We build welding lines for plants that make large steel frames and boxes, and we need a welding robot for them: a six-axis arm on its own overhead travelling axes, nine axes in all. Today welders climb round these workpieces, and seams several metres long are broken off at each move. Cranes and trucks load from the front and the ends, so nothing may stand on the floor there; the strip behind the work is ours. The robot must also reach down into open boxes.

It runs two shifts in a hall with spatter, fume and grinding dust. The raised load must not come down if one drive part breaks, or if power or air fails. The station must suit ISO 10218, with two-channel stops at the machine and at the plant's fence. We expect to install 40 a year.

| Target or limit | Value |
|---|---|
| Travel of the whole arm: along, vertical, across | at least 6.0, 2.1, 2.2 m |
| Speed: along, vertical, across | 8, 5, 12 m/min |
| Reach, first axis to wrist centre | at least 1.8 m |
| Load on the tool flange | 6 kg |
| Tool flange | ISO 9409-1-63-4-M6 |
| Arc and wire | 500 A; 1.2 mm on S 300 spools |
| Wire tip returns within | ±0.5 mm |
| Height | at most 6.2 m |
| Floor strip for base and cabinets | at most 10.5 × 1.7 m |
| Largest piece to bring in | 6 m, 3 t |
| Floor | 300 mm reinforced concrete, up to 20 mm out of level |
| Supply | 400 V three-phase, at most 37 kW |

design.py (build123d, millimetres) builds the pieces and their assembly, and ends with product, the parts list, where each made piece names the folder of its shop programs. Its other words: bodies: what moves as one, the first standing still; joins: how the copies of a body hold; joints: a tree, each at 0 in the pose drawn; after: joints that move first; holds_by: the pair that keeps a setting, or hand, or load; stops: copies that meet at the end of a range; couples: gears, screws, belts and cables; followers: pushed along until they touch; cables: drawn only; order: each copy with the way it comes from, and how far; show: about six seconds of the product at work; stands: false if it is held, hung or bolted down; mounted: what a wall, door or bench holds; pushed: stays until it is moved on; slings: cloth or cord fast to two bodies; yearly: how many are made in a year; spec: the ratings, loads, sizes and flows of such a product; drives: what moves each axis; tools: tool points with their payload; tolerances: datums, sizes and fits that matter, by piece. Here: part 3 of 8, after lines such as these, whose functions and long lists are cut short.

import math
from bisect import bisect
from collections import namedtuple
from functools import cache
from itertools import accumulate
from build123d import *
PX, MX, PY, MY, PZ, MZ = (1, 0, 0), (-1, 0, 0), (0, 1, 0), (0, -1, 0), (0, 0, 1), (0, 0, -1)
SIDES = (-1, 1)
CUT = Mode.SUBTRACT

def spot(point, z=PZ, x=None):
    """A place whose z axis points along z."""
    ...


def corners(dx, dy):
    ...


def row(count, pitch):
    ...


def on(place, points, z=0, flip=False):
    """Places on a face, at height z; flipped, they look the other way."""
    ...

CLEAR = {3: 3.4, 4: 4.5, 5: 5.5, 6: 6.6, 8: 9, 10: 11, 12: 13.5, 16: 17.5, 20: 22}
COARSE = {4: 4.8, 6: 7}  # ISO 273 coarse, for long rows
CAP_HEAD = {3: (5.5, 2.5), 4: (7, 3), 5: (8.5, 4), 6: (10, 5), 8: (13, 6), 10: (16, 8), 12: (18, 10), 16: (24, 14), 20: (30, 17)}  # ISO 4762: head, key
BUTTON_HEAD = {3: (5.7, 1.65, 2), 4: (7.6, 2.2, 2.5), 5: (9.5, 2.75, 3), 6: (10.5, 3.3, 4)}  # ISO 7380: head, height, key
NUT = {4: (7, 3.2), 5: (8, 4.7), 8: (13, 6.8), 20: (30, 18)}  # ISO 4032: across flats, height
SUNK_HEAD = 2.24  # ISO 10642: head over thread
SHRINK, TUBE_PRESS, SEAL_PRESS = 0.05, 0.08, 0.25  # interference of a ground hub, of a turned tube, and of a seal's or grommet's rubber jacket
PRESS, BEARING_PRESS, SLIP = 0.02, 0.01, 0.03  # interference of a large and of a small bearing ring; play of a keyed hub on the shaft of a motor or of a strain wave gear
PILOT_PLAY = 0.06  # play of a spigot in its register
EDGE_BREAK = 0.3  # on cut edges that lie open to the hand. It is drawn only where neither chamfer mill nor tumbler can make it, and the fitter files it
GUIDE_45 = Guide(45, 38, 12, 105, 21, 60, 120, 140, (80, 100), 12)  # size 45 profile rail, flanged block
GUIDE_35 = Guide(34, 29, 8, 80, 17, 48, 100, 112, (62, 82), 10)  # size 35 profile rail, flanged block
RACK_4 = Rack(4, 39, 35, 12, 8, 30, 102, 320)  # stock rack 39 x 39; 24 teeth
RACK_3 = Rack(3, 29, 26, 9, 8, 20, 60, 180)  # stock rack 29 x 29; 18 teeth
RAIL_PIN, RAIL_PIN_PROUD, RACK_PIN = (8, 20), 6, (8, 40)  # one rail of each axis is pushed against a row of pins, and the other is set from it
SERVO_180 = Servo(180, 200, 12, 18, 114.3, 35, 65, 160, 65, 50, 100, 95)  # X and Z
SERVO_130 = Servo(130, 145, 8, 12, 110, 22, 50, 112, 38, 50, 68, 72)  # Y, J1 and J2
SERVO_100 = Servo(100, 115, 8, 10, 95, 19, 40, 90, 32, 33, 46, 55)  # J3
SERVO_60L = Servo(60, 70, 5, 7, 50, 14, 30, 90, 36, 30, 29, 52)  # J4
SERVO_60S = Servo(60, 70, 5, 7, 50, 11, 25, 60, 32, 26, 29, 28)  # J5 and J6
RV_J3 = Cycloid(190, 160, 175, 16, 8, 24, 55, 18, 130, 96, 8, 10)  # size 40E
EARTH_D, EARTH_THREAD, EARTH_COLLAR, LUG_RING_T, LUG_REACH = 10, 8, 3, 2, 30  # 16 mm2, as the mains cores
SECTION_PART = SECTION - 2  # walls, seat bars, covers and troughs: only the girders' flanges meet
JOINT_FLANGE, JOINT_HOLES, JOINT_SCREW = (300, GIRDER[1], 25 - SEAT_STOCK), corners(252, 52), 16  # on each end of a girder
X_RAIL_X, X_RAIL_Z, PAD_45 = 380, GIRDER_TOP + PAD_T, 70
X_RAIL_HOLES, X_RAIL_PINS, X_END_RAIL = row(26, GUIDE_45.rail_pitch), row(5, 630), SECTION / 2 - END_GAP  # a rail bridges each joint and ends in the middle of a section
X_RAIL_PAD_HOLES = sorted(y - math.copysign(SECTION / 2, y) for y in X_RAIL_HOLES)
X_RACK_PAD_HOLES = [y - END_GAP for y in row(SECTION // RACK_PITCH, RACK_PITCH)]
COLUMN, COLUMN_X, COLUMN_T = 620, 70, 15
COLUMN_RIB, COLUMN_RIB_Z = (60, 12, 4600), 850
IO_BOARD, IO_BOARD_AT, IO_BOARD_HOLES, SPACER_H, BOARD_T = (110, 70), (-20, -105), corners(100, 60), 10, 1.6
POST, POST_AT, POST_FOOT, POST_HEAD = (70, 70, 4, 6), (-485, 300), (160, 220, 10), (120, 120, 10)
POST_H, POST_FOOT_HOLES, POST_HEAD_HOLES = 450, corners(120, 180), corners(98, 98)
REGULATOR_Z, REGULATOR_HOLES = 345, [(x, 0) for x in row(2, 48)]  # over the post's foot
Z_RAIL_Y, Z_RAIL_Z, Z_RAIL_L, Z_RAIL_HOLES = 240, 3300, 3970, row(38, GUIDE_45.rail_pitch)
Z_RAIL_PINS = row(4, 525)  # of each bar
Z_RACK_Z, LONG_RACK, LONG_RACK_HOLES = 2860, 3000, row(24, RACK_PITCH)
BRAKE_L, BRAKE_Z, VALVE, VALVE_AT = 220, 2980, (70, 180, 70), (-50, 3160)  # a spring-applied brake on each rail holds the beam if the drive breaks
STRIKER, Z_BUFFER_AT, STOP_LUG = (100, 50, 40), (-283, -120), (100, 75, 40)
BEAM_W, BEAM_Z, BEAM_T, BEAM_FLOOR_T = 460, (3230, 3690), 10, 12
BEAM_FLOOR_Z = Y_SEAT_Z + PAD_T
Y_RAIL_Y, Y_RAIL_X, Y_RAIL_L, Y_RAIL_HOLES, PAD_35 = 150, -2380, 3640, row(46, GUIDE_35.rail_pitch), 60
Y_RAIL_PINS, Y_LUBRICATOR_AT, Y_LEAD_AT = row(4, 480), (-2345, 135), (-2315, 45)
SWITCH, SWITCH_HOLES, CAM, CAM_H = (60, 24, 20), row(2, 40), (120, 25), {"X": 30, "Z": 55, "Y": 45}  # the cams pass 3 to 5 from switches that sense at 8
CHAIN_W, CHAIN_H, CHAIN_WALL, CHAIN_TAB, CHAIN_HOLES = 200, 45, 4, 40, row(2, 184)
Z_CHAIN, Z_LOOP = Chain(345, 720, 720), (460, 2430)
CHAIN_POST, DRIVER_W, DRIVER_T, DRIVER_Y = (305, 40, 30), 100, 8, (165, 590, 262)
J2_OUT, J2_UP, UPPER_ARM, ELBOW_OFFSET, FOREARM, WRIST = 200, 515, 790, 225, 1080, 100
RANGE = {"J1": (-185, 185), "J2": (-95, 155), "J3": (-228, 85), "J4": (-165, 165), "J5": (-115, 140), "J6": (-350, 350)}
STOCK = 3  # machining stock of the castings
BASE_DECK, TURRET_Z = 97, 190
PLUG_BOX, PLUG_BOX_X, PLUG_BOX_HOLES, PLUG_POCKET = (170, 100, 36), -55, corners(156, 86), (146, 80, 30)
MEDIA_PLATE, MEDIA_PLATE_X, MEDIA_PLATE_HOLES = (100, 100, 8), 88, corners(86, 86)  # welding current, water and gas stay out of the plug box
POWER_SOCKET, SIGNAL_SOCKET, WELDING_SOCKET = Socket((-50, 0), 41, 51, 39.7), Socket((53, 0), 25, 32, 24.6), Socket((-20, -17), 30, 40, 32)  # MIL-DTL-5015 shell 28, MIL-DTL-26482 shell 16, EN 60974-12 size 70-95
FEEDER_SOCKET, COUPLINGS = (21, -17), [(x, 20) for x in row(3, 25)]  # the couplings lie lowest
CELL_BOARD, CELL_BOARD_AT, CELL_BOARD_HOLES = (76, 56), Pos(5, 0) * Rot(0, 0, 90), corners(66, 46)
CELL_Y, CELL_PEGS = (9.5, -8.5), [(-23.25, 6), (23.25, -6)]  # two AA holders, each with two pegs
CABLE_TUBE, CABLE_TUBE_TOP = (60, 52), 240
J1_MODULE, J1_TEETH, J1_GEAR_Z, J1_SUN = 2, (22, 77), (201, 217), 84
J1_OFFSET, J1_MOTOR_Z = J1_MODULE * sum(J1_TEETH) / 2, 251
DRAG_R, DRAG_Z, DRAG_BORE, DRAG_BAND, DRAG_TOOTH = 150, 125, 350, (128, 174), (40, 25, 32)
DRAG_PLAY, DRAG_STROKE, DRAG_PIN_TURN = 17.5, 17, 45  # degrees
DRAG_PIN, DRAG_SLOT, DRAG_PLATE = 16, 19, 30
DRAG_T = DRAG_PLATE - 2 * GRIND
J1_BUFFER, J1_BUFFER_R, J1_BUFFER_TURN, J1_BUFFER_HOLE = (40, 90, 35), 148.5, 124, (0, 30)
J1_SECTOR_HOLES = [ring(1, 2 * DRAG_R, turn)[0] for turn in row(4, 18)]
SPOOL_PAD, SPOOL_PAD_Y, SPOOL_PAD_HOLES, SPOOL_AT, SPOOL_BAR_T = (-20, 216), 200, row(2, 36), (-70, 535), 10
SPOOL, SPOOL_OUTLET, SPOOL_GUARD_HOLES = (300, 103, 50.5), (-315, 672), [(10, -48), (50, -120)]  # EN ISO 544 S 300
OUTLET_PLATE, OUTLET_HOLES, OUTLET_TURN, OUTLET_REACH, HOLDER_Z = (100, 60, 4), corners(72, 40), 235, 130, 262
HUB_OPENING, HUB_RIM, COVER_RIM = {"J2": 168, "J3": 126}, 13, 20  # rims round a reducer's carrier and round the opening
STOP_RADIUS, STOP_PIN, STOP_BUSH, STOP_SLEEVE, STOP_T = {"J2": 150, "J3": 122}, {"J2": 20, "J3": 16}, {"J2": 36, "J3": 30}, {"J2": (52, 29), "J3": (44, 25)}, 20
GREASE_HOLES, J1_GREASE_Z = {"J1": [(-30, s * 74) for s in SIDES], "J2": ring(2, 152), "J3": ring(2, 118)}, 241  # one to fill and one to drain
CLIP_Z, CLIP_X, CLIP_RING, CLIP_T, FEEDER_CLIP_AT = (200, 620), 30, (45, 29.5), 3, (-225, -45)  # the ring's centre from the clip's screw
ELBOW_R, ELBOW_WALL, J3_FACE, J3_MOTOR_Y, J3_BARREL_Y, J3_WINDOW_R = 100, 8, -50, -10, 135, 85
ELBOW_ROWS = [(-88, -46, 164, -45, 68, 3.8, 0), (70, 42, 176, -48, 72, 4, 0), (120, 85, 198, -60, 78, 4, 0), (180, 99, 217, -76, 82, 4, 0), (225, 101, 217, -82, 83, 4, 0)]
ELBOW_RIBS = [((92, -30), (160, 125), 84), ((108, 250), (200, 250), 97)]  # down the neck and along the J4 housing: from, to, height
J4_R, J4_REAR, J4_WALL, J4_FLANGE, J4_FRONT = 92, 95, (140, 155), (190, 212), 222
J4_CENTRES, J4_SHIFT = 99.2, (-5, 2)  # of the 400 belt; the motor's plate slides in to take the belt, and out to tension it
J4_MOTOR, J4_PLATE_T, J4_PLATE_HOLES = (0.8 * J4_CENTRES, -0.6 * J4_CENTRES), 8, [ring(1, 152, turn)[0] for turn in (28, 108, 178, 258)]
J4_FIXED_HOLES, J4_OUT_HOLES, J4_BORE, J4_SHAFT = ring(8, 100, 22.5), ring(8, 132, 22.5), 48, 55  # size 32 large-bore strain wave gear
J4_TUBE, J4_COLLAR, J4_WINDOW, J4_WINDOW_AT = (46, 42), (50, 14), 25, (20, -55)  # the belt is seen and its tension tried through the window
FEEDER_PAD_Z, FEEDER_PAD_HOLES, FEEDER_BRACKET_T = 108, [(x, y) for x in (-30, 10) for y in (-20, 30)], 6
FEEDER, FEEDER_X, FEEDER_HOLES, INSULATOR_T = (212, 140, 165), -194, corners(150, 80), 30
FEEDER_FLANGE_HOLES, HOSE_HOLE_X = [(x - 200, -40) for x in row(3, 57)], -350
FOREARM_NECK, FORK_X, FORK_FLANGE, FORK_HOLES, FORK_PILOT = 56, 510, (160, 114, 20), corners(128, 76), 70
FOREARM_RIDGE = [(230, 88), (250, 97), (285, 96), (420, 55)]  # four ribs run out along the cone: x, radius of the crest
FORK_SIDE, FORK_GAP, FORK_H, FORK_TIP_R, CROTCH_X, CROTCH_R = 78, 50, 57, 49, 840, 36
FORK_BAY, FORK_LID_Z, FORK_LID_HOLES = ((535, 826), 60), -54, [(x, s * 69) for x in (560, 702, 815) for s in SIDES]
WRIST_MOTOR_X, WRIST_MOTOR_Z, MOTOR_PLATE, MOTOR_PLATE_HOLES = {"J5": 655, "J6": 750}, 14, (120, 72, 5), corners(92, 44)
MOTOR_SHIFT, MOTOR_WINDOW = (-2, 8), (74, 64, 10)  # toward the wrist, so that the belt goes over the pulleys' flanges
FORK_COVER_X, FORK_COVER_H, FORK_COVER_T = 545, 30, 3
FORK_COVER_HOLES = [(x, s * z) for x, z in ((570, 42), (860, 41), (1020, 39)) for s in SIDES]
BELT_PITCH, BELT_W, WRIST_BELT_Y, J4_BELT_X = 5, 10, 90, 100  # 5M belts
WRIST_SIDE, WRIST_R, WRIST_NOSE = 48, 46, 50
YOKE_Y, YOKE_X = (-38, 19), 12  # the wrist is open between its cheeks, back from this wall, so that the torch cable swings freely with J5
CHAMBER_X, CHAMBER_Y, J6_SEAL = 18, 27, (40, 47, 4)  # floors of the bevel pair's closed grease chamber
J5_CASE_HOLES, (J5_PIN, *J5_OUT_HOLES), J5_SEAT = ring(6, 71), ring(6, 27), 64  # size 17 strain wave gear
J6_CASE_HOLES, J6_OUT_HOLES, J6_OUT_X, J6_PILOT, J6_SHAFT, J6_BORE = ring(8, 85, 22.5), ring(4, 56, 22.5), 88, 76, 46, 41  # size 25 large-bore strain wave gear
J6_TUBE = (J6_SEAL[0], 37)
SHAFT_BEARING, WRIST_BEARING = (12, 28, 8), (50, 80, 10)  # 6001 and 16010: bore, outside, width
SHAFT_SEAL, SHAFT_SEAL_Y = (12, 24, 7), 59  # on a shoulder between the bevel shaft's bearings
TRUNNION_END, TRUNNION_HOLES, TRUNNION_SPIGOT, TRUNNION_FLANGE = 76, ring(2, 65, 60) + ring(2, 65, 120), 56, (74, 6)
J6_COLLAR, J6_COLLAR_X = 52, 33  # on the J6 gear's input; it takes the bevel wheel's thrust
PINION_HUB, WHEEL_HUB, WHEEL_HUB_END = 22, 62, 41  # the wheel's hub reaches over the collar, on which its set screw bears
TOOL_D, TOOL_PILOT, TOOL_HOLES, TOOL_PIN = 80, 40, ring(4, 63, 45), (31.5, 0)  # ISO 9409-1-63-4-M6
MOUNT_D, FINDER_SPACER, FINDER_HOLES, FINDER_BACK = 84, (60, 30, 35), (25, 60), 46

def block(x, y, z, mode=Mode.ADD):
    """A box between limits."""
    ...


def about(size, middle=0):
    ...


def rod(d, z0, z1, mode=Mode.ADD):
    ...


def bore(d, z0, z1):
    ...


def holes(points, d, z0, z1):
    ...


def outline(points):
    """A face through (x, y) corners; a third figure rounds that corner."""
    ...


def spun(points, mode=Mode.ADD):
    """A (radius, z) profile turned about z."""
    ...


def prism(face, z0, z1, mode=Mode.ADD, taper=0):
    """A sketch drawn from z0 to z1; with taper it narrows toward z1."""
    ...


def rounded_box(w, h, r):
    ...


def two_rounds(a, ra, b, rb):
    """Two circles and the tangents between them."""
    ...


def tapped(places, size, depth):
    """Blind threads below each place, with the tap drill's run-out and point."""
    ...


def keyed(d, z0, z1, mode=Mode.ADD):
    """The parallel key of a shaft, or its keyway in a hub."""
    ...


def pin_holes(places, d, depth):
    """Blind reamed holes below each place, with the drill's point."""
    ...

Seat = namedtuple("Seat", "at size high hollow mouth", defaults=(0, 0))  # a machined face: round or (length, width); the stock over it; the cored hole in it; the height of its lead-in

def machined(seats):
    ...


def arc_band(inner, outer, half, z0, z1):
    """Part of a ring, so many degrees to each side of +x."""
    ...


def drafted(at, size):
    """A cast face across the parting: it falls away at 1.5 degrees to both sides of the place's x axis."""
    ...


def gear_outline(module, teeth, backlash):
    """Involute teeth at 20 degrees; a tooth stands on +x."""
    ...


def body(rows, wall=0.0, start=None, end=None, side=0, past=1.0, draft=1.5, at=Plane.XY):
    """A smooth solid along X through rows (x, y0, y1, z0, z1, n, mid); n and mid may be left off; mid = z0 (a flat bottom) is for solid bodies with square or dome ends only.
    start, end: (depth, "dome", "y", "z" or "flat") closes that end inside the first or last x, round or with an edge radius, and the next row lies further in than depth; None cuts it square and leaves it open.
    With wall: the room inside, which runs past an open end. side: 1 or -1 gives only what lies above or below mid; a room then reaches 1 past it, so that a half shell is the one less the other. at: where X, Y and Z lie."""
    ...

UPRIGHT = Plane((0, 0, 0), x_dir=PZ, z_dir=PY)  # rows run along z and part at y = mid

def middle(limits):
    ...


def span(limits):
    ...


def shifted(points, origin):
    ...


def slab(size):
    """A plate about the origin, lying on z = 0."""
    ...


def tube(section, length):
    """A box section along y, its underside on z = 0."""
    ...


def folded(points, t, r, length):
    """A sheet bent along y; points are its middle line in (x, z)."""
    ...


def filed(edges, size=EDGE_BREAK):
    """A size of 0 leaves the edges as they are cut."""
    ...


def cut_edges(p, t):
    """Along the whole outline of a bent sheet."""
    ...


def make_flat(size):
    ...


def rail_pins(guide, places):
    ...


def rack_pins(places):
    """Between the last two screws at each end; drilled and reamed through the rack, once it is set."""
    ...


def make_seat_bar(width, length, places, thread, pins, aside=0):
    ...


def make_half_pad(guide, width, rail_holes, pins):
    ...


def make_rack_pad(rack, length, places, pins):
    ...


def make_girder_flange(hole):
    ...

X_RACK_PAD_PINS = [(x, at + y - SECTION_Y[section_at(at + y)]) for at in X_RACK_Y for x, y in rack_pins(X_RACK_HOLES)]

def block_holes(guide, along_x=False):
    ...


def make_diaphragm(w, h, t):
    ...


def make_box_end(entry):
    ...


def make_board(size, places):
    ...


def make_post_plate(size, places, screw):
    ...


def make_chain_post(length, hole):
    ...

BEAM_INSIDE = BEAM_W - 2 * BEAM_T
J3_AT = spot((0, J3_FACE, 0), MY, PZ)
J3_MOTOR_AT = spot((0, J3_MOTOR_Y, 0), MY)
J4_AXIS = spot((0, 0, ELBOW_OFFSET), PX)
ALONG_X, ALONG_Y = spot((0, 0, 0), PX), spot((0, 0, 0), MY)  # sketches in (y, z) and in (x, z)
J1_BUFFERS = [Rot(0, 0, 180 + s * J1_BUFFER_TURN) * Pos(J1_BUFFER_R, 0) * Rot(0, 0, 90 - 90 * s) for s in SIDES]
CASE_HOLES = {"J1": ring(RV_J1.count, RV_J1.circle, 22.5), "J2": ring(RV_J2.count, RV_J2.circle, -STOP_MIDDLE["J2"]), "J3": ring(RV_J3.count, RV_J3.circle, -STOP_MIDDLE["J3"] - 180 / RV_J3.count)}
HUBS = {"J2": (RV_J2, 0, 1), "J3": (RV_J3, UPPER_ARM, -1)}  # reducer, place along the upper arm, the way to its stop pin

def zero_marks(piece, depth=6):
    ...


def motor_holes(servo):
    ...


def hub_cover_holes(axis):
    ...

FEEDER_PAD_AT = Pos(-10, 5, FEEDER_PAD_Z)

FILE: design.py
@cache
def elbow_skin():
    with BuildPart() as p:
        with Locations(ALONG_Y):
            spun([(0, -J3_BARREL_Y), (ELBOW_R - 4, -J3_BARREL_Y, 8), (ELBOW_R + 1, 0), (ELBOW_R - 1, STOCK - J3_FACE), (0, STOCK - J3_FACE)])
            with Locations((-10, 95)):  # pad for the feeder's bracket
                prism(rounded_box(66, 36, 6), 0, -48, taper=2)
                prism(rounded_box(66, 36, 6), 0, 38, taper=2)
            with Locations((139, ELBOW_OFFSET + J4_MOTOR[1])):  # boss round the J4 belt
                prism(rounded_box(100, 100, 4), 0, -92, taper=2)
            for a, b, high in ELBOW_RIBS:
                prism(two_rounds(a, 8, b, 8), 0, -high, taper=2)
        with Locations(J4_AXIS):
            rod(2 * J4_R, J4_REAR - 7, J4_FRONT + 6)
            with Locations(J4_MOTOR):
                spun([(0, J4_REAR - 7), (48, J4_REAR - 7), (48, 184, 20), (0, 190)])
        drafted(spot((J4_FRONT + 5, 0, ELBOW_OFFSET), PX, PZ), 2 * J4_R + 2)
        drafted(spot((J4_REAR - 6, 0, ELBOW_OFFSET + 20), MX, PZ), 260)
        add(body(ELBOW_ROWS, start=(105, "z"), at=UPRIGHT))
    return p.part


@cache
def elbow_room():
    with BuildPart() as p:
        add(body(ELBOW_ROWS, ELBOW_WALL, start=(105, "z"), at=UPRIGHT))
        with Locations(J4_AXIS):
            bore(2 * J4_R - 4, 60, 240)
            with Locations(J4_MOTOR):
                bore(84, 60, 150)
            prism(two_rounds((0, 0), 67, J4_MOTOR, 34), 55, J4_WALL[0] - STOCK)
            spun([(0, 130), (38, 130), (38, J4_WALL[1] + STOCK), (72, J4_WALL[1] + STOCK), (72, 260), (0, 260)])
        with Locations(J3_AT):
            bore(2 * ELBOW_R, J3_FACE - J3_MOTOR_Y - STOCK, 30)
            rod(2 * J3_WINDOW_R, J3_FACE - J3_BARREL_Y - 45, J3_FACE - J3_MOTOR_Y - STOCK)
            rod(44, -50, 0)
            rod(RV_J3.pilot - 2 * STOCK, STOCK - RV_J3.rear - 2, 40)
    return p.part


ELBOW_SEATS = [Seat(J3_AT, 2 * ELBOW_R + 6, STOCK, 140), Seat(J3_AT * Pos(0, 0, -RV_J3.rear - 2), RV_J3.pilot + PILOT_PLAY, RV_J3.rear + 2, 40, RV_J3.rear + 2), Seat(J3_AT * Pos(0, 0, -29), 52, 9, mouth=9),
               Seat(J3_MOTOR_AT * Rot(180, 0, 0), 134, STOCK, 40), Seat(J3_MOTOR_AT * Rot(180, 0, 0) * Pos(0, 0, -4), SERVO_100.pilot + PILOT_PLAY, 4, 40, 4),
               Seat(FEEDER_PAD_AT, (76, 100), 6),
               Seat(J4_AXIS * spot((0, 0, J4_REAR), MZ), 2 * J4_R + 4, 10, 124), Seat(J4_AXIS * spot((*J4_MOTOR, J4_REAR), MZ), 100, 10, 60),
               Seat(J4_AXIS * spot((0, 0, J4_WALL[0]), MZ), 116, STOCK, 70),
               Seat(J4_AXIS * Pos(0, 0, J4_FRONT), 2 * J4_R + 8, 6, 140), Seat(J4_AXIS * Pos(0, 0, J4_FLANGE[0] + 6), 160, 26, 140, 26),
               Seat(J4_AXIS * Pos(0, 0, J4_WALL[1]), 150, 41, 70), Seat(J4_AXIS * Pos(0, 0, J4_WALL[0] - 1), 84 + PILOT_PLAY, 16, 70, 16)]


@cache
def make_elbow_housing():
    with BuildPart() as p:
        add(elbow_skin())
        add(elbow_room(), mode=CUT)
        machined(ELBOW_SEATS)
        tapped(on(J3_AT, CASE_HOLES["J3"]), RV_J3.screw, 18)
        tapped(on(J3_MOTOR_AT, motor_holes(SERVO_100), flip=True), SERVO_100.screw, 12)
        with Locations(J3_MOTOR_AT):
            holes(GREASE_HOLES["J3"], 6, 0, 22)
        tapped([Pos(x, y, FEEDER_PAD_Z) for x, y in FEEDER_PAD_HOLES], 8, 17)
        tapped(on(J4_AXIS, J4_PLATE_HOLES, J4_REAR, flip=True), 6, 15)
        with Locations(J4_AXIS):
            holes(J4_FIXED_HOLES, CLEAR[5], *J4_WALL)
        with Locations(ALONG_X):  # way for the J3 motor's leads
            holes([(40, 0)], 20, -ELBOW_R - 2, 10 - J3_WINDOW_R)
        zero_marks("Elbow housing")
    return p.part


@cache
def forearm_skin():
    root, neck_end = J4_FRONT + 2, FORK_X - FORK_FLANGE[2]
    with BuildPart() as p:
        with Locations(ALONG_X):
            spun([(0, J4_FLANGE[1] - 10), (74, J4_FLANGE[1] - 10), (74, root), (J4_R - 1, root + 3), (J4_R - 2, 285, 70), (FOREARM_NECK, 395, 160), (FOREARM_NECK, neck_end + 5), (0, neck_end + 5)])
        drafted(spot((J4_FLANGE[1] - 9, 0, 0), MX), 152)
        with Locations((neck_end + 10, 0)):
            for way in SIDES:
                prism(rounded_box(FORK_FLANGE[2] + 10, FORK_FLANGE[1] + 48, 5), 0, way * FORK_FLANGE[1] / 2, taper=1.5)
        crests = [(x, r / math.sqrt(2)) for x, r in FOREARM_RIDGE]
        add(Solid.make_loft([Wire.make_polygon([(x, way * s * wide, way * s * high) for way in SIDES for wide, high in ((1, -1), (1.05, 0), (1, 1))]) for x, s in crests], ruled=True))
    return p.part


@cache
def forearm_room():
    with BuildPart() as p:
        with Locations(ALONG_X):
            spun([(0, 170), (42, 170), (42, 236), (J4_R - 10, 240, 10), (J4_R - 10, 285, 60), (FOREARM_NECK - 8, 393, 160), (FOREARM_NECK - 8, 480), (27, 490), (27, 550), (0, 550)])
    return p.part


FOREARM_SEATS = [Seat(spot((J4_FLANGE[1] - 4, 0, 0), MX), 156, 6, 80), Seat(spot((J4_FLANGE[1], 0, 0), MX), 142 + PILOT_PLAY, 4, 80, 4),
                 Seat(spot((FORK_X, 0, 0), PX), (180, 130), 6), Seat(spot((FORK_X - 5, 0, 0), PX), FORK_PILOT + PILOT_PLAY, 5, 50, 5),
                 *[Seat(spot((FORK_X - FORK_FLANGE[2] - 6, s * (FOREARM_NECK + 1), 0), (0, s, 0)), (12, 130), 26) for s in SIDES]]


@cache
def make_forearm():
    with BuildPart() as p:
        add(forearm_skin())
        add(forearm_room(), mode=CUT)
        machined(FOREARM_SEATS)
        tapped(on(ALONG_X, J4_OUT_HOLES, J4_FLANGE[1], flip=True), 5, 12)
        with Locations(ALONG_X):
            holes(FORK_HOLES, CLEAR[8], FORK_X - 30, FORK_X)
        zero_marks("Forearm")
    return p.part


def fork_side(way):
    """A side face of the fork: x as in the fork, z outward."""
    return spot((0, way * FORK_SIDE, 0), (0, way, 0))


def fork_profile(x0, inset=0):
    h, r = FORK_H - inset, FORK_TIP_R - inset
    with BuildSketch() as s:
        with BuildLine():
            Polyline((FOREARM, r), (CROTCH_X, h), (x0, h), (x0, -h), (CROTCH_X, -h), (FOREARM, -r))
            ThreePointArc((FOREARM, -r), (FOREARM + r, 0), (FOREARM, r))
        make_face()
    return s.sketch


WRIST_SIDE_OF = {"J5": -1, "J6": 1}
WRIST_MOTOR_AT = {axis: fork_side(way) * Pos(WRIST_MOTOR_X[axis], -way * WRIST_MOTOR_Z) for axis, way in WRIST_SIDE_OF.items()}
MOTOR_WINDOW_AT = {axis: at * Pos(middle(MOTOR_SHIFT), 0) for axis, at in WRIST_MOTOR_AT.items()}


@cache
def fork_skin():
    out, rear = FORK_SIDE + 4, FORK_X - 8
    plan = outline([(rear, -out, 6), (FOREARM + 70, -out), (FOREARM + 70, -FORK_GAP), (CROTCH_X, -FORK_GAP, CROTCH_R), (CROTCH_X, FORK_GAP, CROTCH_R), (FOREARM + 70, FORK_GAP), (FOREARM + 70, out), (rear, out, 6)])
    with BuildPart() as p:
        for way in SIDES:
            prism(plan, 0, way * (FORK_H + 2), taper=1.5)
        with Locations(ALONG_Y):
            prism(fork_profile(rear - 5), -out - 5, out + 5, Mode.INTERSECT)
    return p.part


@cache
def fork_room():
    """The motors' bay and the torch cable's notch."""
    bay_x, bay_y = FORK_BAY
    with BuildPart() as p:
        with Locations((middle(bay_x), 0)):
            for end in (FORK_H - 7, -FORK_H - 30):
                prism(rounded_box(span(bay_x), 2 * bay_y, 14), -FORK_H, end, taper=1.5)
        with Locations((CROTCH_X - 5, 0)):
            for end in (-FORK_H - 30, 15):
                prism(rounded_box(90, 40, 8), 0, end, taper=2)
    return p.part


FORK_SEATS = [*[Seat(fork_side(way) * Pos((FORK_X + FOREARM + 40) / 2, 0), (FOREARM - FORK_X + 80, 130), 4) for way in SIDES],
              Seat(fork_side(-1) * Pos(FOREARM, 0, J5_SEAT - FORK_SIDE), 81, FORK_SIDE - J5_SEAT), Seat(fork_side(-1) * Pos(FOREARM, 0, -30), 58 + PILOT_PLAY, 16, mouth=16),
              Seat(fork_side(1) * Pos(FOREARM, 0, TRUNNION_END - 10 - FORK_SIDE), WRIST_BEARING[1] - PRESS, 12, mouth=12), Seat(fork_side(1) * Pos(FOREARM, 0, -30), TRUNNION_FLANGE[0] + 1, 18),
              Seat(spot((FORK_X - 4, 0, 0), MX), (180, 130), 4), Seat(spot((FORK_X + 32, 0, 0), MX), 54, 36),
              Seat(spot((FORK_X + 220, 0, FORK_LID_Z), MZ), (480, 180), 3)]
FORK_REGISTER = Seat(spot((FORK_X, 0, 0), MX), 210, 4, FORK_PILOT)  # faced round the spigot
FORK_WINDOWS = [Seat(at * Pos(0, 0, -25), MOTOR_WINDOW[:2], 25) for at in MOTOR_WINDOW_AT.values()]


@cache
def make_fork():
    with BuildPart() as p:
        add(fork_skin())
        add(fork_room(), mode=CUT)
        machined(FORK_SEATS)
        for window in FORK_WINDOWS:
            with Locations(window.at):
                prism(rounded_box(*MOTOR_WINDOW), 0, window.high, CUT)
        with Locations(FORK_REGISTER.at):
            spun([(FORK_PILOT / 2, 0), (FORK_REGISTER.size / 2, 0), (FORK_REGISTER.size / 2, 4), (FORK_PILOT / 2, 4)], CUT)
        tapped(on(ALONG_X, FORK_HOLES, FORK_X, flip=True), 8, 17)
        tapped([spot((x, y, FORK_LID_Z), MZ) for x, y in FORK_LID_HOLES], 4, 9)
        for axis, way in WRIST_SIDE_OF.items():
            tapped(on(fork_side(way), FORK_COVER_HOLES) + on(MOTOR_WINDOW_AT[axis], MOTOR_PLATE_HOLES), 4, 10)
        with Locations(fork_side(-1) * Pos(FOREARM, 0)):
            holes(J5_CASE_HOLES, 4, -30, J5_SEAT - FORK_SIDE)
        zero_marks("Fork")
    return p.part


@cache
def wrist_skin():
    with BuildPart() as p:
        with Locations(ALONG_Y):
            spun([(0, -WRIST_SIDE - 4), (WRIST_R - 4, -WRIST_SIDE - STOCK), (WRIST_R - 3, 0), (WRIST_R - 4, WRIST_SIDE + STOCK), (0, WRIST_SIDE + 4)])
        with Locations(ALONG_X):
            spun([(0, -20), (WRIST_R - 4, -20, 10), (WRIST_R + 1, 20), (WRIST_R + 1, WRIST_NOSE + 5), (0, WRIST_NOSE + 5)])
        drafted(spot((WRIST_NOSE + 4, 0, 0), PX, PZ), 100)
    return p.part

@cache
def wrist_room():
    with BuildPart() as p:
        with Locations(ALONG_X):
            spun([(0, 0), (15, 0), (15, CHAMBER_X + STOCK), (J6_PILOT / 2 - STOCK, CHAMBER_X + STOCK), (J6_PILOT / 2 - STOCK, 85), (0, 85)])
        with Locations(ALONG_Y * Pos(YOKE_X - STOCK - 40, 0)):
            for y in YOKE_Y:
                prism(rounded_box(80, 140, 4), 0, math.copysign(STOCK, y) - y, taper=1.5)
    return p.part


WRIST_FILLER = spot((4 - WRIST_R, middle((CHAMBER_Y, WRIST_SIDE)) - 1, 0), MX)
WRIST_SEATS = [*[Seat(spot((0, way * WRIST_SIDE, 0), (0, way, 0)), 100, 5) for way in SIDES], Seat(spot((0, CHAMBER_Y, 0), PY), TRUNNION_SPIGOT + PILOT_PLAY, WRIST_SIDE - CHAMBER_Y, mouth=WRIST_SIDE - CHAMBER_Y),
               Seat(spot((0, 2 - WRIST_SIDE, 0), MY), 40 + PILOT_PLAY, 2), Seat(spot((YOKE_X, middle(YOKE_Y), 0), MX), (span(YOKE_Y), 130), YOKE_X + WRIST_R),
               Seat(spot((WRIST_NOSE, 0, 0), PX), 104, 5, 60), Seat(spot((CHAMBER_X, 0, 0), PX), J6_PILOT + PILOT_PLAY, WRIST_NOSE - CHAMBER_X, 26, WRIST_NOSE - CHAMBER_X),
               Seat(spot((CHAMBER_X - J6_SEAL[2], 0, 0), PX), J6_SEAL[1], J6_SEAL[2], 26, J6_SEAL[2]), Seat(spot((YOKE_X - 1, 0, 0), PX), J6_TUBE[0] + 2, 3, 26)]


@cache
def make_wrist_body():
    with BuildPart() as p:
        add(wrist_skin())
        add(wrist_room(), mode=CUT)
        machined(WRIST_SEATS)
        with Locations(ALONG_Y):
            holes(J5_OUT_HOLES, CLEAR[5], -YOKE_Y[0], WRIST_SIDE)
            holes(J5_OUT_HOLES, 8, -CHAMBER_Y, -YOKE_Y[1])  # for the key, then plugged
        pin_holes(on(ALONG_Y, [J5_PIN], WRIST_SIDE - 2), 4, 6)
        tapped(on(ALONG_Y, TRUNNION_HOLES, -WRIST_SIDE, flip=True), 4, 11)
        tapped(on(ALONG_X, J6_CASE_HOLES, WRIST_NOSE), 3, 8)
        with Locations(WRIST_FILLER):
            bore(8, -18, 2)
        zero_marks("Wrist body")
    return p.part


@cache
def make_fork_cover():
    """Printed; one shape for both prongs."""
    def shell(inset, z0, z1):
        foot = fork_profile(FORK_COVER_X + inset, inset)
        return [Pos(0, 0, z0) * foot, Pos(0, 0, z1 - 9) * foot, Pos(0, 0, z1) * fork_profile(FORK_COVER_X + inset + 25, inset + 9)]
    with BuildPart() as p:
        loft(shell(0, 0, FORK_COVER_H), ruled=True)
        loft(shell(FORK_COVER_T, -1, FORK_COVER_H - FORK_COVER_T), ruled=True, mode=CUT)
        with Locations(*FORK_COVER_HOLES):
            rod(13, 0, FORK_COVER_H - 5)
            bore(8.5, 8, FORK_COVER_H)
            bore(COARSE[4], 0, 8)
    return p.part


# ================================================================ turned and small pieces of the arm
def bush(outer, inner, z0, z1, edge=0.5):
    spun([(inner / 2 + edge, z0), (outer / 2 - edge, z0), (outer / 2, z0 + edge), (outer / 2, z1 - edge), (outer / 2 - edge, z1), (inner / 2 + edge, z1), (inner / 2, z1 - edge), (inner / 2, z0 + edge)])


def make_j1_cable_tube():
    with BuildPart() as p:
        bush(CABLE_TUBE[0] + TUBE_PRESS / 2, CABLE_TUBE[1], 0, CABLE_TUBE_TOP - BASE_DECK, 1)
    return p.part


def make_j4_guide_tube():
    """Pressed into the gear's output, whose face is z = 0; it turns with the forearm and keeps the cables off the spinning input."""
    (outer, inner), collar, end = [d / 2 for d in J4_TUBE], (J4_COLLAR[0] + TUBE_PRESS) / 2, J4_REAR + 1 - J4_FLANGE[1]
    with BuildPart() as p:
        spun([(inner + 1, end), (outer, end), (outer, -J4_COLLAR[1]), (collar - 0.5, -J4_COLLAR[1]), (collar, 0.5 - J4_COLLAR[1]), (collar, 0), (28, 0), (28, 3), (inner + 1, 3), (inner, 2), (inner, end + 1)])
    return p.part


GEAR_BACKLASH, J1_PINION_HUB, J1_PINION_NECK = 0.1, (50, 6, 17.5), 36
SLEEVE_D, SET_SCREW_Z = {SERVO_180: 53, SERVO_130: 40, SERVO_100: 35}, {SERVO_180: 50, SERVO_130: 26, SERVO_100: 30}  # of the gear on a motor's shaft


def set_screw_at(shaft, z, out=0):
    """Opposite the key, so far out from the shaft."""
    return spot((-shaft / 2 - out, 0, z), MX)


def make_j1_centre_gear():
    with BuildPart() as p:
        prism(gear_outline(J1_MODULE, J1_TEETH[1], GEAR_BACKLASH), 0, span(J1_GEAR_Z))
        bore(J1_SUN - SHRINK, 0, span(J1_GEAR_Z))
        keyed(J1_SUN, 0, span(J1_GEAR_Z), CUT)
    return p.part


def make_j1_pinion():
    """z = 0 is the motor's face; the lip seal runs on the hub."""
    (hub, z0, z1), (end, start) = J1_PINION_HUB, (J1_MOTOR_Z - z for z in J1_GEAR_Z)
    with BuildPart() as p:
        prism(gear_outline(J1_MODULE, J1_TEETH[0], GEAR_BACKLASH), start, end)
        rod(J1_PINION_NECK, z1, start)
        spun([(0, z0), (hub / 2, z0), (hub / 2, z1 - 1), (hub / 2 - 1, z1), (0, z1)])
        bore(SERVO_130.shaft + SLIP, z0, end)
        keyed(SERVO_130.shaft, z0, end, CUT)  # filled with liquid gasket at assembly
        with Locations(set_screw_at(0, SET_SCREW_Z[SERVO_130])):
            bore(6, 0, hub)
    return p.part


def sector_holes(axis):
    rv = HUBS[axis][0]
    return [(rv.circle / 2 * math.cos(math.radians(a)), rv.circle / 2 * math.sin(math.radians(a))) for a in row(5 if axis == "J2" else 4, 360 / rv.count)]


def make_stop_sector(axis):
    """Fills the joint's dead angle; the sleeve on the upper arm's pin meets its flanks."""
    rv, r = HUBS[axis][0], STOP_RADIUS[axis]
    half = (360 - span(RANGE[axis])) / 2 - math.degrees(math.asin(STOP_SLEEVE[axis][0] / 2 / r)) - 0.5
    inner, band = rv.pilot / 2 + 0.5, r - STOP_SLEEVE[axis][0] / 2 - 1
    with BuildPart() as p:
        arc_band(inner, band, (len(sector_holes(axis)) - 0.5) * 180 / rv.count, 0, STOP_T)
        arc_band(inner, r + 14, half, 0, STOP_T)
        holes(sector_holes(axis), CLEAR[rv.screw], 0, STOP_T)
    return p.part


def buffer_room():
    block(about(2 * J1_BUFFER[0]), about(J1_BUFFER[1]), (0, DRAG_PLATE), CUT)


def make_drag_slider():
    reach = DRAG_PLAY + DRAG_STROKE
    with BuildPart() as p:
        arc_band(*DRAG_BAND, J1_BUFFER_TURN - DRAG_PLAY, 0, DRAG_T)
        with Locations(*[Rot(0, 0, s * (J1_BUFFER_TURN - DRAG_PLAY)) * Pos(J1_BUFFER_R, 0) for s in SIDES]):
            buffer_room()
        with BuildSketch():
            for s in SIDES:
                with BuildLine(mode=Mode.PRIVATE):
                    slot = CenterArc((0, 0), DRAG_R, s * DRAG_PIN_TURN - reach, 2 * reach)
                SlotArc(slot, DRAG_SLOT)
        extrude(amount=DRAG_T, mode=CUT)
    return p.part


def make_j1_stop_sector():
    with BuildPart() as p:
        arc_band(*DRAG_BAND, 180 - J1_BUFFER_TURN, 0, DRAG_PLATE)
        with Locations(*J1_BUFFERS):
            buffer_room()
        holes(J1_SECTOR_HOLES, CLEAR[12], 0, DRAG_PLATE)
    return p.part


HUB_COVER_T = 3


def make_hub_cover(axis):
    with BuildPart() as p:
        rod(HUB_OPENING[axis] + 38, 0, HUB_COVER_T)
        holes(hub_cover_holes(axis), CLEAR[5], 0, HUB_COVER_T)
    return p.part


def socket_screws(port):
    return [(port.at[0] + x, port.at[1] + y) for x, y in corners(port.pitch, port.pitch)]


def socket_holes(port, z0, z1):
    holes([port.at], port.hole, z0, z1)
    holes(socket_screws(port), 3, z0, z1)


def make_plug_box():
    """Its open side lies on z = 0."""
    h = PLUG_BOX[2]
    with BuildPart() as p:
        prism(rounded_box(*PLUG_BOX[:2], 8), 0, h)
        prism(rounded_box(*PLUG_POCKET[:2], 12), 0, PLUG_POCKET[2], CUT)
        holes(PLUG_BOX_HOLES, CLEAR[5], 0, h)
        for port in (POWER_SOCKET, SIGNAL_SOCKET):
            socket_holes(port, PLUG_POCKET[2], h)
        with Locations(CELL_BOARD_AT):
            holes(CELL_BOARD_HOLES, 3, PLUG_POCKET[2], h)
    return p.part


def make_media_plate():
    t = MEDIA_PLATE[2]
    with BuildPart() as p:
        prism(rounded_box(*MEDIA_PLATE[:2], 6), 0, t)
        holes(MEDIA_PLATE_HOLES, CLEAR[5], 0, t)
        socket_holes(WELDING_SOCKET, 0, t)
        holes([FEEDER_SOCKET], 20, 0, t)
        holes(COUPLINGS, 12, 0, t)
    return p.part


def make_battery_board():
    with BuildPart() as p:
        add(make_board(CELL_BOARD, CELL_BOARD_HOLES))
        holes([(x, at + y) for at in CELL_Y for x, y in CELL_PEGS], 2.64, 0, BOARD_T)
    return p.part


J4_PLATE_SEATS = [Seat(Pos(*J4_MOTOR, -0.5), SERVO_60L.pilot + PILOT_PLAY, J4_PLATE_T + 0.5, 44)]


def make_j4_motor_plate():
    way = Vector(J4_MOTOR).normalized()
    with BuildPart() as p:
        with BuildSketch():
            Circle(J4_R - 4)
            with Locations(J4_MOTOR):
                Circle(46)
        extrude(amount=J4_PLATE_T)
        machined(J4_PLATE_SEATS)
        bore(J4_TUBE[0], 0, J4_PLATE_T)
        holes([J4_WINDOW_AT], J4_WINDOW, 0, J4_PLATE_T)
        with BuildSketch():
            with Locations(*[Vector(at) - way * middle(J4_SHIFT) for at in J4_PLATE_HOLES]):
                SlotCenterToCenter(span(J4_SHIFT), CLEAR[6], rotation=math.degrees(math.atan2(way.Y, way.X)))
        extrude(amount=J4_PLATE_T, mode=CUT)
        with Locations(J4_MOTOR):
            holes(motor_holes(SERVO_60L), SERVO_60L.screw, 0, J4_PLATE_T)
    return p.part


def make_wrist_motor_plate():
    with BuildPart() as p:
        prism(rounded_box(*MOTOR_PLATE[:2], 6), 0, MOTOR_PLATE[2])
        bore(SERVO_60S.pilot + 0.3, 0, MOTOR_PLATE[2])
        holes(motor_holes(SERVO_60S), SERVO_60S.screw, 0, MOTOR_PLATE[2])
        with BuildSketch():
            with Locations(*MOTOR_PLATE_HOLES):
                SlotCenterToCenter(span(MOTOR_SHIFT), CLEAR[4])  # tensions the belt
        extrude(amount=MOTOR_PLATE[2], mode=CUT)
    return p.part


FORK_LID = (FORK_BAY[0][0] + 2, FORK_BAY[0][1] - 2), 152, 2
LID_CHANNEL, LID_NOTCH = (62, 94, 35), (44, 90)  # width at floor and mouth, depth; the cable's way in


def make_fork_lid():
    """Shuts the motors in and leaves the torch cable outside, in an open channel from which its slack bows out. y runs along the fork."""
    (limits, w, t), (floor, mouth, deep) = FORK_LID, LID_CHANNEL
    side = [(floor / 2, t / 2), (mouth / 2, deep + t / 2), (w / 2, deep + t / 2)]
    with BuildPart() as p:
        folded([(-x, z) for x, z in side[::-1]] + side, t, t, span(limits))
        with Locations((0, -span(limits) / 2)):
            prism(rounded_box(LID_NOTCH[0], 2 * LID_NOTCH[1], 15), 0, t, CUT)
        holes([(y, x - middle(limits)) for x, y in FORK_LID_HOLES], CLEAR[4], deep, deep + t)
    return p.part


TRUNNION_START, BEVEL_SHAFT_Y = WRIST_SIDE - 2, (31, 44, WRIST_BELT_Y + BELT_W + 2)
PINION_SCREW_Y, WHEEL_SCREW_X = BEVEL_SHAFT_Y[1] - 3, middle((J6_COLLAR_X, WHEEL_HUB_END))


def make_wrist_trunnion():
    """z runs from the wrist's centre. It closes the grease chamber, on liquid gasket."""
    z0, z1, seat, spigot, journal = TRUNNION_START, TRUNNION_END, (SHAFT_BEARING[1] - BEARING_PRESS) / 2, TRUNNION_SPIGOT / 2, (WRIST_BEARING[0] + BEARING_PRESS) / 2
    shoulder, w, rim, back, nose, seal = z1 - WRIST_BEARING[2], SHAFT_BEARING[2], TRUNNION_FLANGE[0] / 2, WRIST_SIDE + TRUNNION_FLANGE[1], z0 - 4, SHAFT_SEAL[1] / 2
    with BuildPart() as p:
        spun([(seat + 0.5, z0), (16, z0), (16, nose), (spigot - 0.5, nose), (spigot, nose + 0.5), (spigot, WRIST_SIDE), (rim, WRIST_SIDE), (rim, back), (spigot, back), (spigot, shoulder), (journal, shoulder),
              (journal, z1 - 0.5), (journal - 0.5, z1), (seat + 0.5, z1), (seat, z1 - 0.5), (seat, z1 - w),
              (seal + 0.5, z1 - w), (seal, z1 - w - 1), (seal, SHAFT_SEAL_Y), (seal - 1.5, SHAFT_SEAL_Y), (seal - 1.5, z0 + w), (seat, z0 + w), (seat, z0 + 0.5)])
        holes(TRUNNION_HOLES, CLEAR[4], WRIST_SIDE, back)
    return p.part


BEVEL_SEAT, SHAFT_FLATS = 10, [(BEVEL_SHAFT_Y[1] - 7.5, BEVEL_SHAFT_Y[1] - 0.5, 4.4), (TRUNNION_END + 3, TRUNNION_END + 13, 5.4)]  # flats: from, to, height over the axis


def make_bevel_shaft():
    (z0, collar, z1), seat, journal = BEVEL_SHAFT_Y, (BEVEL_SEAT - 0.02) / 2, (SHAFT_BEARING[0] + BEARING_PRESS) / 2
    with BuildPart() as p:
        spun([(0, z0), (seat - 0.5, z0), (seat, z0 + 0.5), (seat, collar), (7.5, collar), (7.5, TRUNNION_START), (journal, TRUNNION_START), (journal, z1 - 0.5), (journal - 0.5, z1), (0, z1)])
        for start, end, high in SHAFT_FLATS:
            block((high, 7), about(14), (start, end), CUT)
    return p.part


TOOL_FLANGE_T, TOOL_RECESS, TOOL_SINK = WRIST - J6_OUT_X, 6, 5.5


def make_tool_flange():
    """Its tube leads the torch cable through the spinning input of J6, and ends in the grease chamber's seal."""
    t, r, pilot, (outer, inner), end = TOOL_FLANGE_T, TOOL_D / 2, (J6_SHAFT - PILOT_PLAY) / 2, [d / 2 for d in J6_TUBE], YOKE_X - J6_OUT_X
    with BuildPart() as p:
        spun([(inner + 0.5, end), (outer - 0.5, end), (outer, end + 1), (outer, -2.5), (pilot - 0.5, -2.5), (pilot, -2), (pilot, 0), (r, 0), (r, t - 0.5), (r - 0.5, t),
              (TOOL_PILOT / 2 + 0.5, t), (TOOL_PILOT / 2, t - 0.5), (TOOL_PILOT / 2, t - TOOL_RECESS), (inner, t - TOOL_RECESS), (inner, end + 1)])
        holes(J6_OUT_HOLES, CLEAR[5], 0, t)
        holes(J6_OUT_HOLES, 9.5, t - TOOL_SINK, t)
        holes(TOOL_HOLES + [TOOL_PIN], 6, 0, t)
        zero_marks("Tool flange")
    return p.part


def make_finder_spacer():
    with BuildPart() as p:
        slab(FINDER_SPACER)
        holes([(x - middle(FINDER_HOLES), 0) for x in FINDER_HOLES], CLEAR[6], 0, FINDER_SPACER[2])
    return p.part


FEEDER_SCREWS = [(FEEDER_X + x, y) for x, y in FEEDER_HOLES]


def make_feeder_bracket(edge=EDGE_BREAK):
    t, rear, turn = FEEDER_BRACKET_T, -400, -112
    with BuildPart() as p:
        with Locations(Pos((rear + turn) / 2, 0) * Rot(0, 0, 90)):
            folded([(-55, t / 2), (75, t / 2), (75, -60)], t, 10, turn - rear)
        block((turn, 28), (-55, 55), (0, t))
        filed(cut_edges(p, t), edge)
        holes(FEEDER_PAD_HOLES + FEEDER_SCREWS, CLEAR[8], 0, t)
        holes([(HOSE_HOLE_X, 0)], 50, 0, t)  # way for hoses and leads
        holes([FEEDER_CLIP_AT], 6, 0, t)
        with Locations(ALONG_Y):
            holes(FEEDER_FLANGE_HOLES, CLEAR[8], *about(t, -75))
    return p.part


def make_feeder_insulator():
    with BuildPart() as p:
        slab((200, 110, INSULATOR_T))
        holes(FEEDER_HOLES + shifted([FEEDER_CLIP_AT], (FEEDER_X, 0)), CLEAR[8], 0, INSULATOR_T)
    return p.part


def make_spool_bracket():
    """Drawn about the spool's axis, in (x, z)."""
    x, z = SPOOL_PAD[0] - SPOOL_AT[0], SPOOL_PAD[1] - SPOOL_AT[1]
    with BuildPart() as p:
        prism(outline([(x - 32, z - 20, 6), (x + 32, z - 20, 6), (x + 32, -120, 60), (45, 45, 30), (-45, 45, 30), (-45, -40, 30), (x - 32, -130, 60)]), 0, SPOOL_BAR_T)
        holes([(x + dx, z) for dx in SPOOL_PAD_HOLES], CLEAR[8], 0, SPOOL_BAR_T)
        bore(CLEAR[12], 0, SPOOL_BAR_T)
        holes(SPOOL_GUARD_HOLES, 5, 0, SPOOL_BAR_T)
        tapped([spot((x - 32, HOLDER_Z - SPOOL_AT[1], SPOOL_BAR_T / 2), MX)], 6, 12)
    return p.part


# ================================================================ pieces that are a size of a shared shape
def make_x_rail_pad():
    return make_seat_bar(PAD_45, SECTION_PART, X_RAIL_PAD_HOLES, GUIDE_45.rail_screw, rail_pins(GUIDE_45, X_RAIL_PINS))


def make_x_rack_pad():
    return make_rack_pad(RACK_4, SECTION_PART, X_RACK_PAD_HOLES, X_RACK_PAD_PINS)


def make_joint_flange():
    return make_girder_flange(CLEAR[JOINT_SCREW])


def make_tapped_joint_flange():
    return make_girder_flange(JOINT_SCREW)


def make_x_limit_cam():
    return make_flat((*CAM, CAM_H["X"]))


def make_column_diaphragm():
    return make_diaphragm(COLUMN - 2 * COLUMN_T, COLUMN - 2 * COLUMN_T, 12)


def make_column_rib():
    return make_flat((COLUMN_RIB[0], COLUMN_RIB[2], COLUMN_RIB[1]))


def make_z_rail_pad():
    return make_half_pad(GUIDE_45, PAD_45, Z_RAIL_HOLES, Z_RAIL_PINS)


def make_z_rack_pad():
    return make_rack_pad(RACK_4, LONG_RACK, LONG_RACK_HOLES, rack_pins(LONG_RACK_HOLES))


def make_z_limit_cam():
    return make_flat((*CAM, CAM_H["Z"]))


def make_chain_anchor_post():
    return make_chain_post(Z_LOOP[0] + (CHAIN_W - COLUMN) / 2, 5)


def make_box_entry_end():
    return make_box_end(True)


def make_box_plain_end():
    return make_box_end(False)


def make_post_foot():
    return make_post_plate(POST_FOOT, POST_FOOT_HOLES, 10)


def make_cleaner_post():
    with BuildPart() as p:
        tube(POST, POST_H)
        with Locations(spot((POST[0] / 2, REGULATOR_Z - POST_H / 2, POST[1] / 2), PX, PZ)):
            holes(REGULATOR_HOLES, 4, -POST[2], 0)
    return p.part


def make_post_head():
    return make_post_plate(POST_HEAD, POST_HEAD_HOLES, 8)


def make_striker():
    return make_flat(STRIKER)


def make_chain_driver_post():
    return make_chain_post(CHAIN_POST[0], CLEAR[5])


def make_beam_diaphragm():
    return make_diaphragm(BEAM_INSIDE, BEAM_Z[1] - BEAM_FLOOR_Z - 2 * BEAM_FLOOR_T, BEAM_T)


def make_y_rail_pad():
    return make_half_pad(GUIDE_35, PAD_35, Y_RAIL_HOLES, Y_RAIL_PINS)


def make_y_rack_pad():
    return make_rack_pad(RACK_3, LONG_RACK, LONG_RACK_HOLES, rack_pins(LONG_RACK_HOLES))


def make_y_limit_cam():
    return make_flat((*CAM, CAM_H["Y"]))


def make_drag_tooth():
    return make_flat(DRAG_TOOTH)


def make_j2_stop_sector():
    return make_stop_sector("J2")


def make_j2_hub_cover():
    return make_hub_cover("J2")


def make_j3_hub_cover():
    return make_hub_cover("J3")


def make_j3_stop_sector():
    return make_stop_sector("J3")


# ================================================================ bought: fasteners
def socket(key, top, depth):
    with BuildSketch() as s:
        RegularPolygon(key / 2, 6, major_radius=False)
    prism(s.sketch, top - depth, top, CUT)


def hexagon(across, z0, z1):
    with BuildSketch() as s:
        RegularPolygon(across / 2, 6, major_radius=False)
    prism(s.sketch, z0, z1)


def screw_heads(places, d):
    """The socket screws that a bought unit comes with."""
    with Locations(*places):
        rod(d, 0, d / 3)
        bore(d / 2, d / 6, d / 3)


@cache
def make_fastener(code):
    norm, size = code.replace(" M", " ").split()
    d, length = map(int, size.split("x")) if "x" in size else (int(size), 0)
    if norm == "ISO2338":
        return make_dowel(d, length)
    with BuildPart() as p:
        if length:
            rod(d, -length, 0)
        if norm == "ISO4762":
            rod(CAP_HEAD[d][0], 0, d)
            socket(CAP_HEAD[d][1], d, 0.55 * d)
        elif norm == "ISO7380":
            head, high, key = BUTTON_HEAD[d]
            spun([(0, 0), (head / 2, 0), (head / 2, 0.15 * high), (0.42 * head, 0.55 * high), (0.25 * head, high), (0, high)])
            socket(key, high, 0.6 * high)
        elif norm == "ISO10642":
            spun([(0, 0), (SUNK_HEAD * d / 2, 0), (d / 2, (1 - SUNK_HEAD) * d / 2), (0, (1 - SUNK_HEAD) * d / 2)])
            socket(round(0.63 * d), 0, 0.37 * d)
        elif norm == "ISO4017":
            hexagon(1.5 * d, 0, 0.625 * d)
        elif norm == "ISO4032":
            hexagon(NUT[d][0], 0, NUT[d][1])
            bore(d, 0, d)
        elif norm == "ISO4026":
            socket(d / 2, 0, d / 2)
    return p.part


def make_dowel(d, length):
    with BuildPart() as p:
        rod(d, 0, length)
        chamfer(p.edges().filter_by(GeomType.CIRCLE), d / 10)
    return p.part


def make_shoulder_screw():  # ISO 7379, 16 x 30; z = 0 is the shoulder's foot
    with BuildPart() as p:
        rod(12, -18, 0)
        rod(DRAG_PIN, 0, DRAG_PLATE)
        rod(24, DRAG_PLATE, DRAG_PLATE + 11)
        socket(8, DRAG_PLATE + 11, 6)
    return p.part


def make_spacer():
    with BuildPart() as p:
        hexagon(5.5, 0, SPACER_H)
        rod(3, -3.5, 0)
        bore(3, SPACER_H - 6, SPACER_H)
    return p.part


def make_eye_bolt():  # DIN 580 M16
    with BuildPart() as p:
        with Locations(spot((0, 0, 34), MY)):
            Torus(24.5, 7)
        rod(35, 0, 10)
        rod(16, -27, 0)
    return p.part


def make_weld_nut():  # DIN 929 M16
    with BuildPart() as p:
        hexagon(24, 0, 13)
        bore(16, 0, 13)
    return p.part


def make_grease_plug():
    with BuildPart() as p:
        rod(6, -8, 0)
        rod(11, 0, 1)
        hexagon(9, 1, 5)
    return p.part


def make_earth_stud():
    with BuildPart() as p:
        rod(16, 0, EARTH_COLLAR)
        rod(EARTH_THREAD, EARTH_COLLAR, 15)
    return p.part


def make_earth_lug():
    with BuildPart() as p:
        prism(two_rounds((0, 0), 8, (18, 0), 4), 0, LUG_RING_T)
        block((14, LUG_REACH), about(EARTH_D), (0, EARTH_D))
        bore(EARTH_THREAD + 0.4, 0, LUG_RING_T)
    return p.part


def make_grommet(hole):
    r, wall = (hole + SEAL_PRESS) / 2, 2.5 + hole // 80
    with BuildPart() as p:
        spun([(r - wall, -15), (r, -15), (r, 0), (r + 2 * wall, 0), (r + 2 * wall, 3), (r - wall, 3, 2)])
    return p.part


def make_blanking_plug(hole):
    with BuildPart() as p:
        rod(hole + SEAL_PRESS, -7, 0)
        rod(hole + 6, 0, 2)
    return p.part


def make_ring(inner, outer, width):
    with BuildPart() as p:
        rod(outer, 0, width)
        bore(inner, 0, width)
    return p.part


def make_lip_seal(inner, outer, width):
    a, b, t = inner / 2, (outer + SEAL_PRESS) / 2, width / 4
    with BuildPart() as p:
        spun([(a + t, 0), (b - 0.5, 0), (b, 1), (b, width), (b - t, width), (b - t, t), (a + 1.5 * t, t), (a + t, width - t / 2), (a - 0.2, width - 1.25 * t)])
    return p.part


def make_o_ring(inner, cord):
    with BuildPart() as p:
        Torus((inner + cord) / 2, cord / 2)
    return p.part


def make_bearing_ring(size, outer):
    a, b, w = size[0] / 2, size[1] / 2, size[2]
    r, ridge, gap = a + 0.32 * (b - a), 0.3 * (b - a), 0.03 * outer
    race = [(r + gap, 0), (r + gap, w / 3 - gap), (r + ridge + gap, w / 3 - gap), (r + ridge + gap, 2 * w / 3 + gap), (r + gap, 2 * w / 3 + gap), (r + gap, w)]
    with BuildPart() as p:
        spun([(b if outer else a, 0), *race, (b if outer else a, w)])
    return p.part


def make_buffer(size):
    d, length, stud = size
    with BuildPart() as p:
        spun([(0, -1.25 * stud), (stud / 2, -1.25 * stud), (stud / 2, 0), (d / 2, 0), (d / 2 - 2, length, 8), (0, length)])
    return p.part


def make_buffer_block():
    with BuildPart() as p:
        slab(J1_BUFFER)
        holes([J1_BUFFER_HOLE], CLEAR[6], 0, J1_BUFFER[2])
    return p.part


# ================================================================ bought: guides, racks, chains
def rail_section(g, play=0):
    w, h = g.rail_w / 2 + play, g.rail_h + play
    side = [(w, 0), (w, 0.3 * h), (w - 5, 0.42 * h), (w - 5, 0.62 * g.rail_h - play), (w, 0.74 * g.rail_h - play), (w, h)]
    return outline(side + [(-x, z) for x, z in side[::-1]])


def make_rail(g, length, places):
    with BuildPart() as p:
        with Locations(ALONG_Y):
            prism(rail_section(g), *about(length))
        holes([(0, y) for y in places], g.rail_screw + 1.5, 0, g.rail_h)
        holes([(0, y) for y in places], CAP_HEAD[g.rail_screw][0] + 1.5, g.rail_grip, g.rail_h)
    return p.part


def make_runner_block(g):
    with BuildPart() as p:
        block(about(g.width), about(g.length - 40), (g.height - 20, g.height))
        block(about(g.holes[1] - 18), about(g.length), (9, g.height - 1))
        with Locations(ALONG_Y):
            prism(rail_section(g, 0.04), *about(g.length), CUT)
        holes(block_holes(g), g.screw, g.height - 20, g.height)
    return p.part

def make_rail_brake(g):
    """Its jaws are drawn open."""
    with BuildPart() as p:
        block(about(g.width), about(BRAKE_L), (9, g.height))
        with Locations(ALONG_Y):
            prism(rail_section(g, 0.3), *about(BRAKE_L), CUT)
        holes(block_holes(g), g.screw, g.height - 20, g.height)
    return p.part


def make_rack(rack, length, places):
    """The holes are on x = 0 and the teeth toward +x; rack and pinion are drawn to their pitch lines."""
    with BuildPart() as p:
        block((-rack.to_holes, rack.to_pitch - rack.to_holes - 0.2), about(length), (0, rack.width))
        holes([(0, y) for y in places], CLEAR[rack.screw], 0, rack.width)
        holes([(0, y) for y in places], CAP_HEAD[rack.screw][0] + 1, rack.grip, rack.width)
        holes(rack_pins(places), RACK_PIN[0], 0, rack.width)
    return p.part
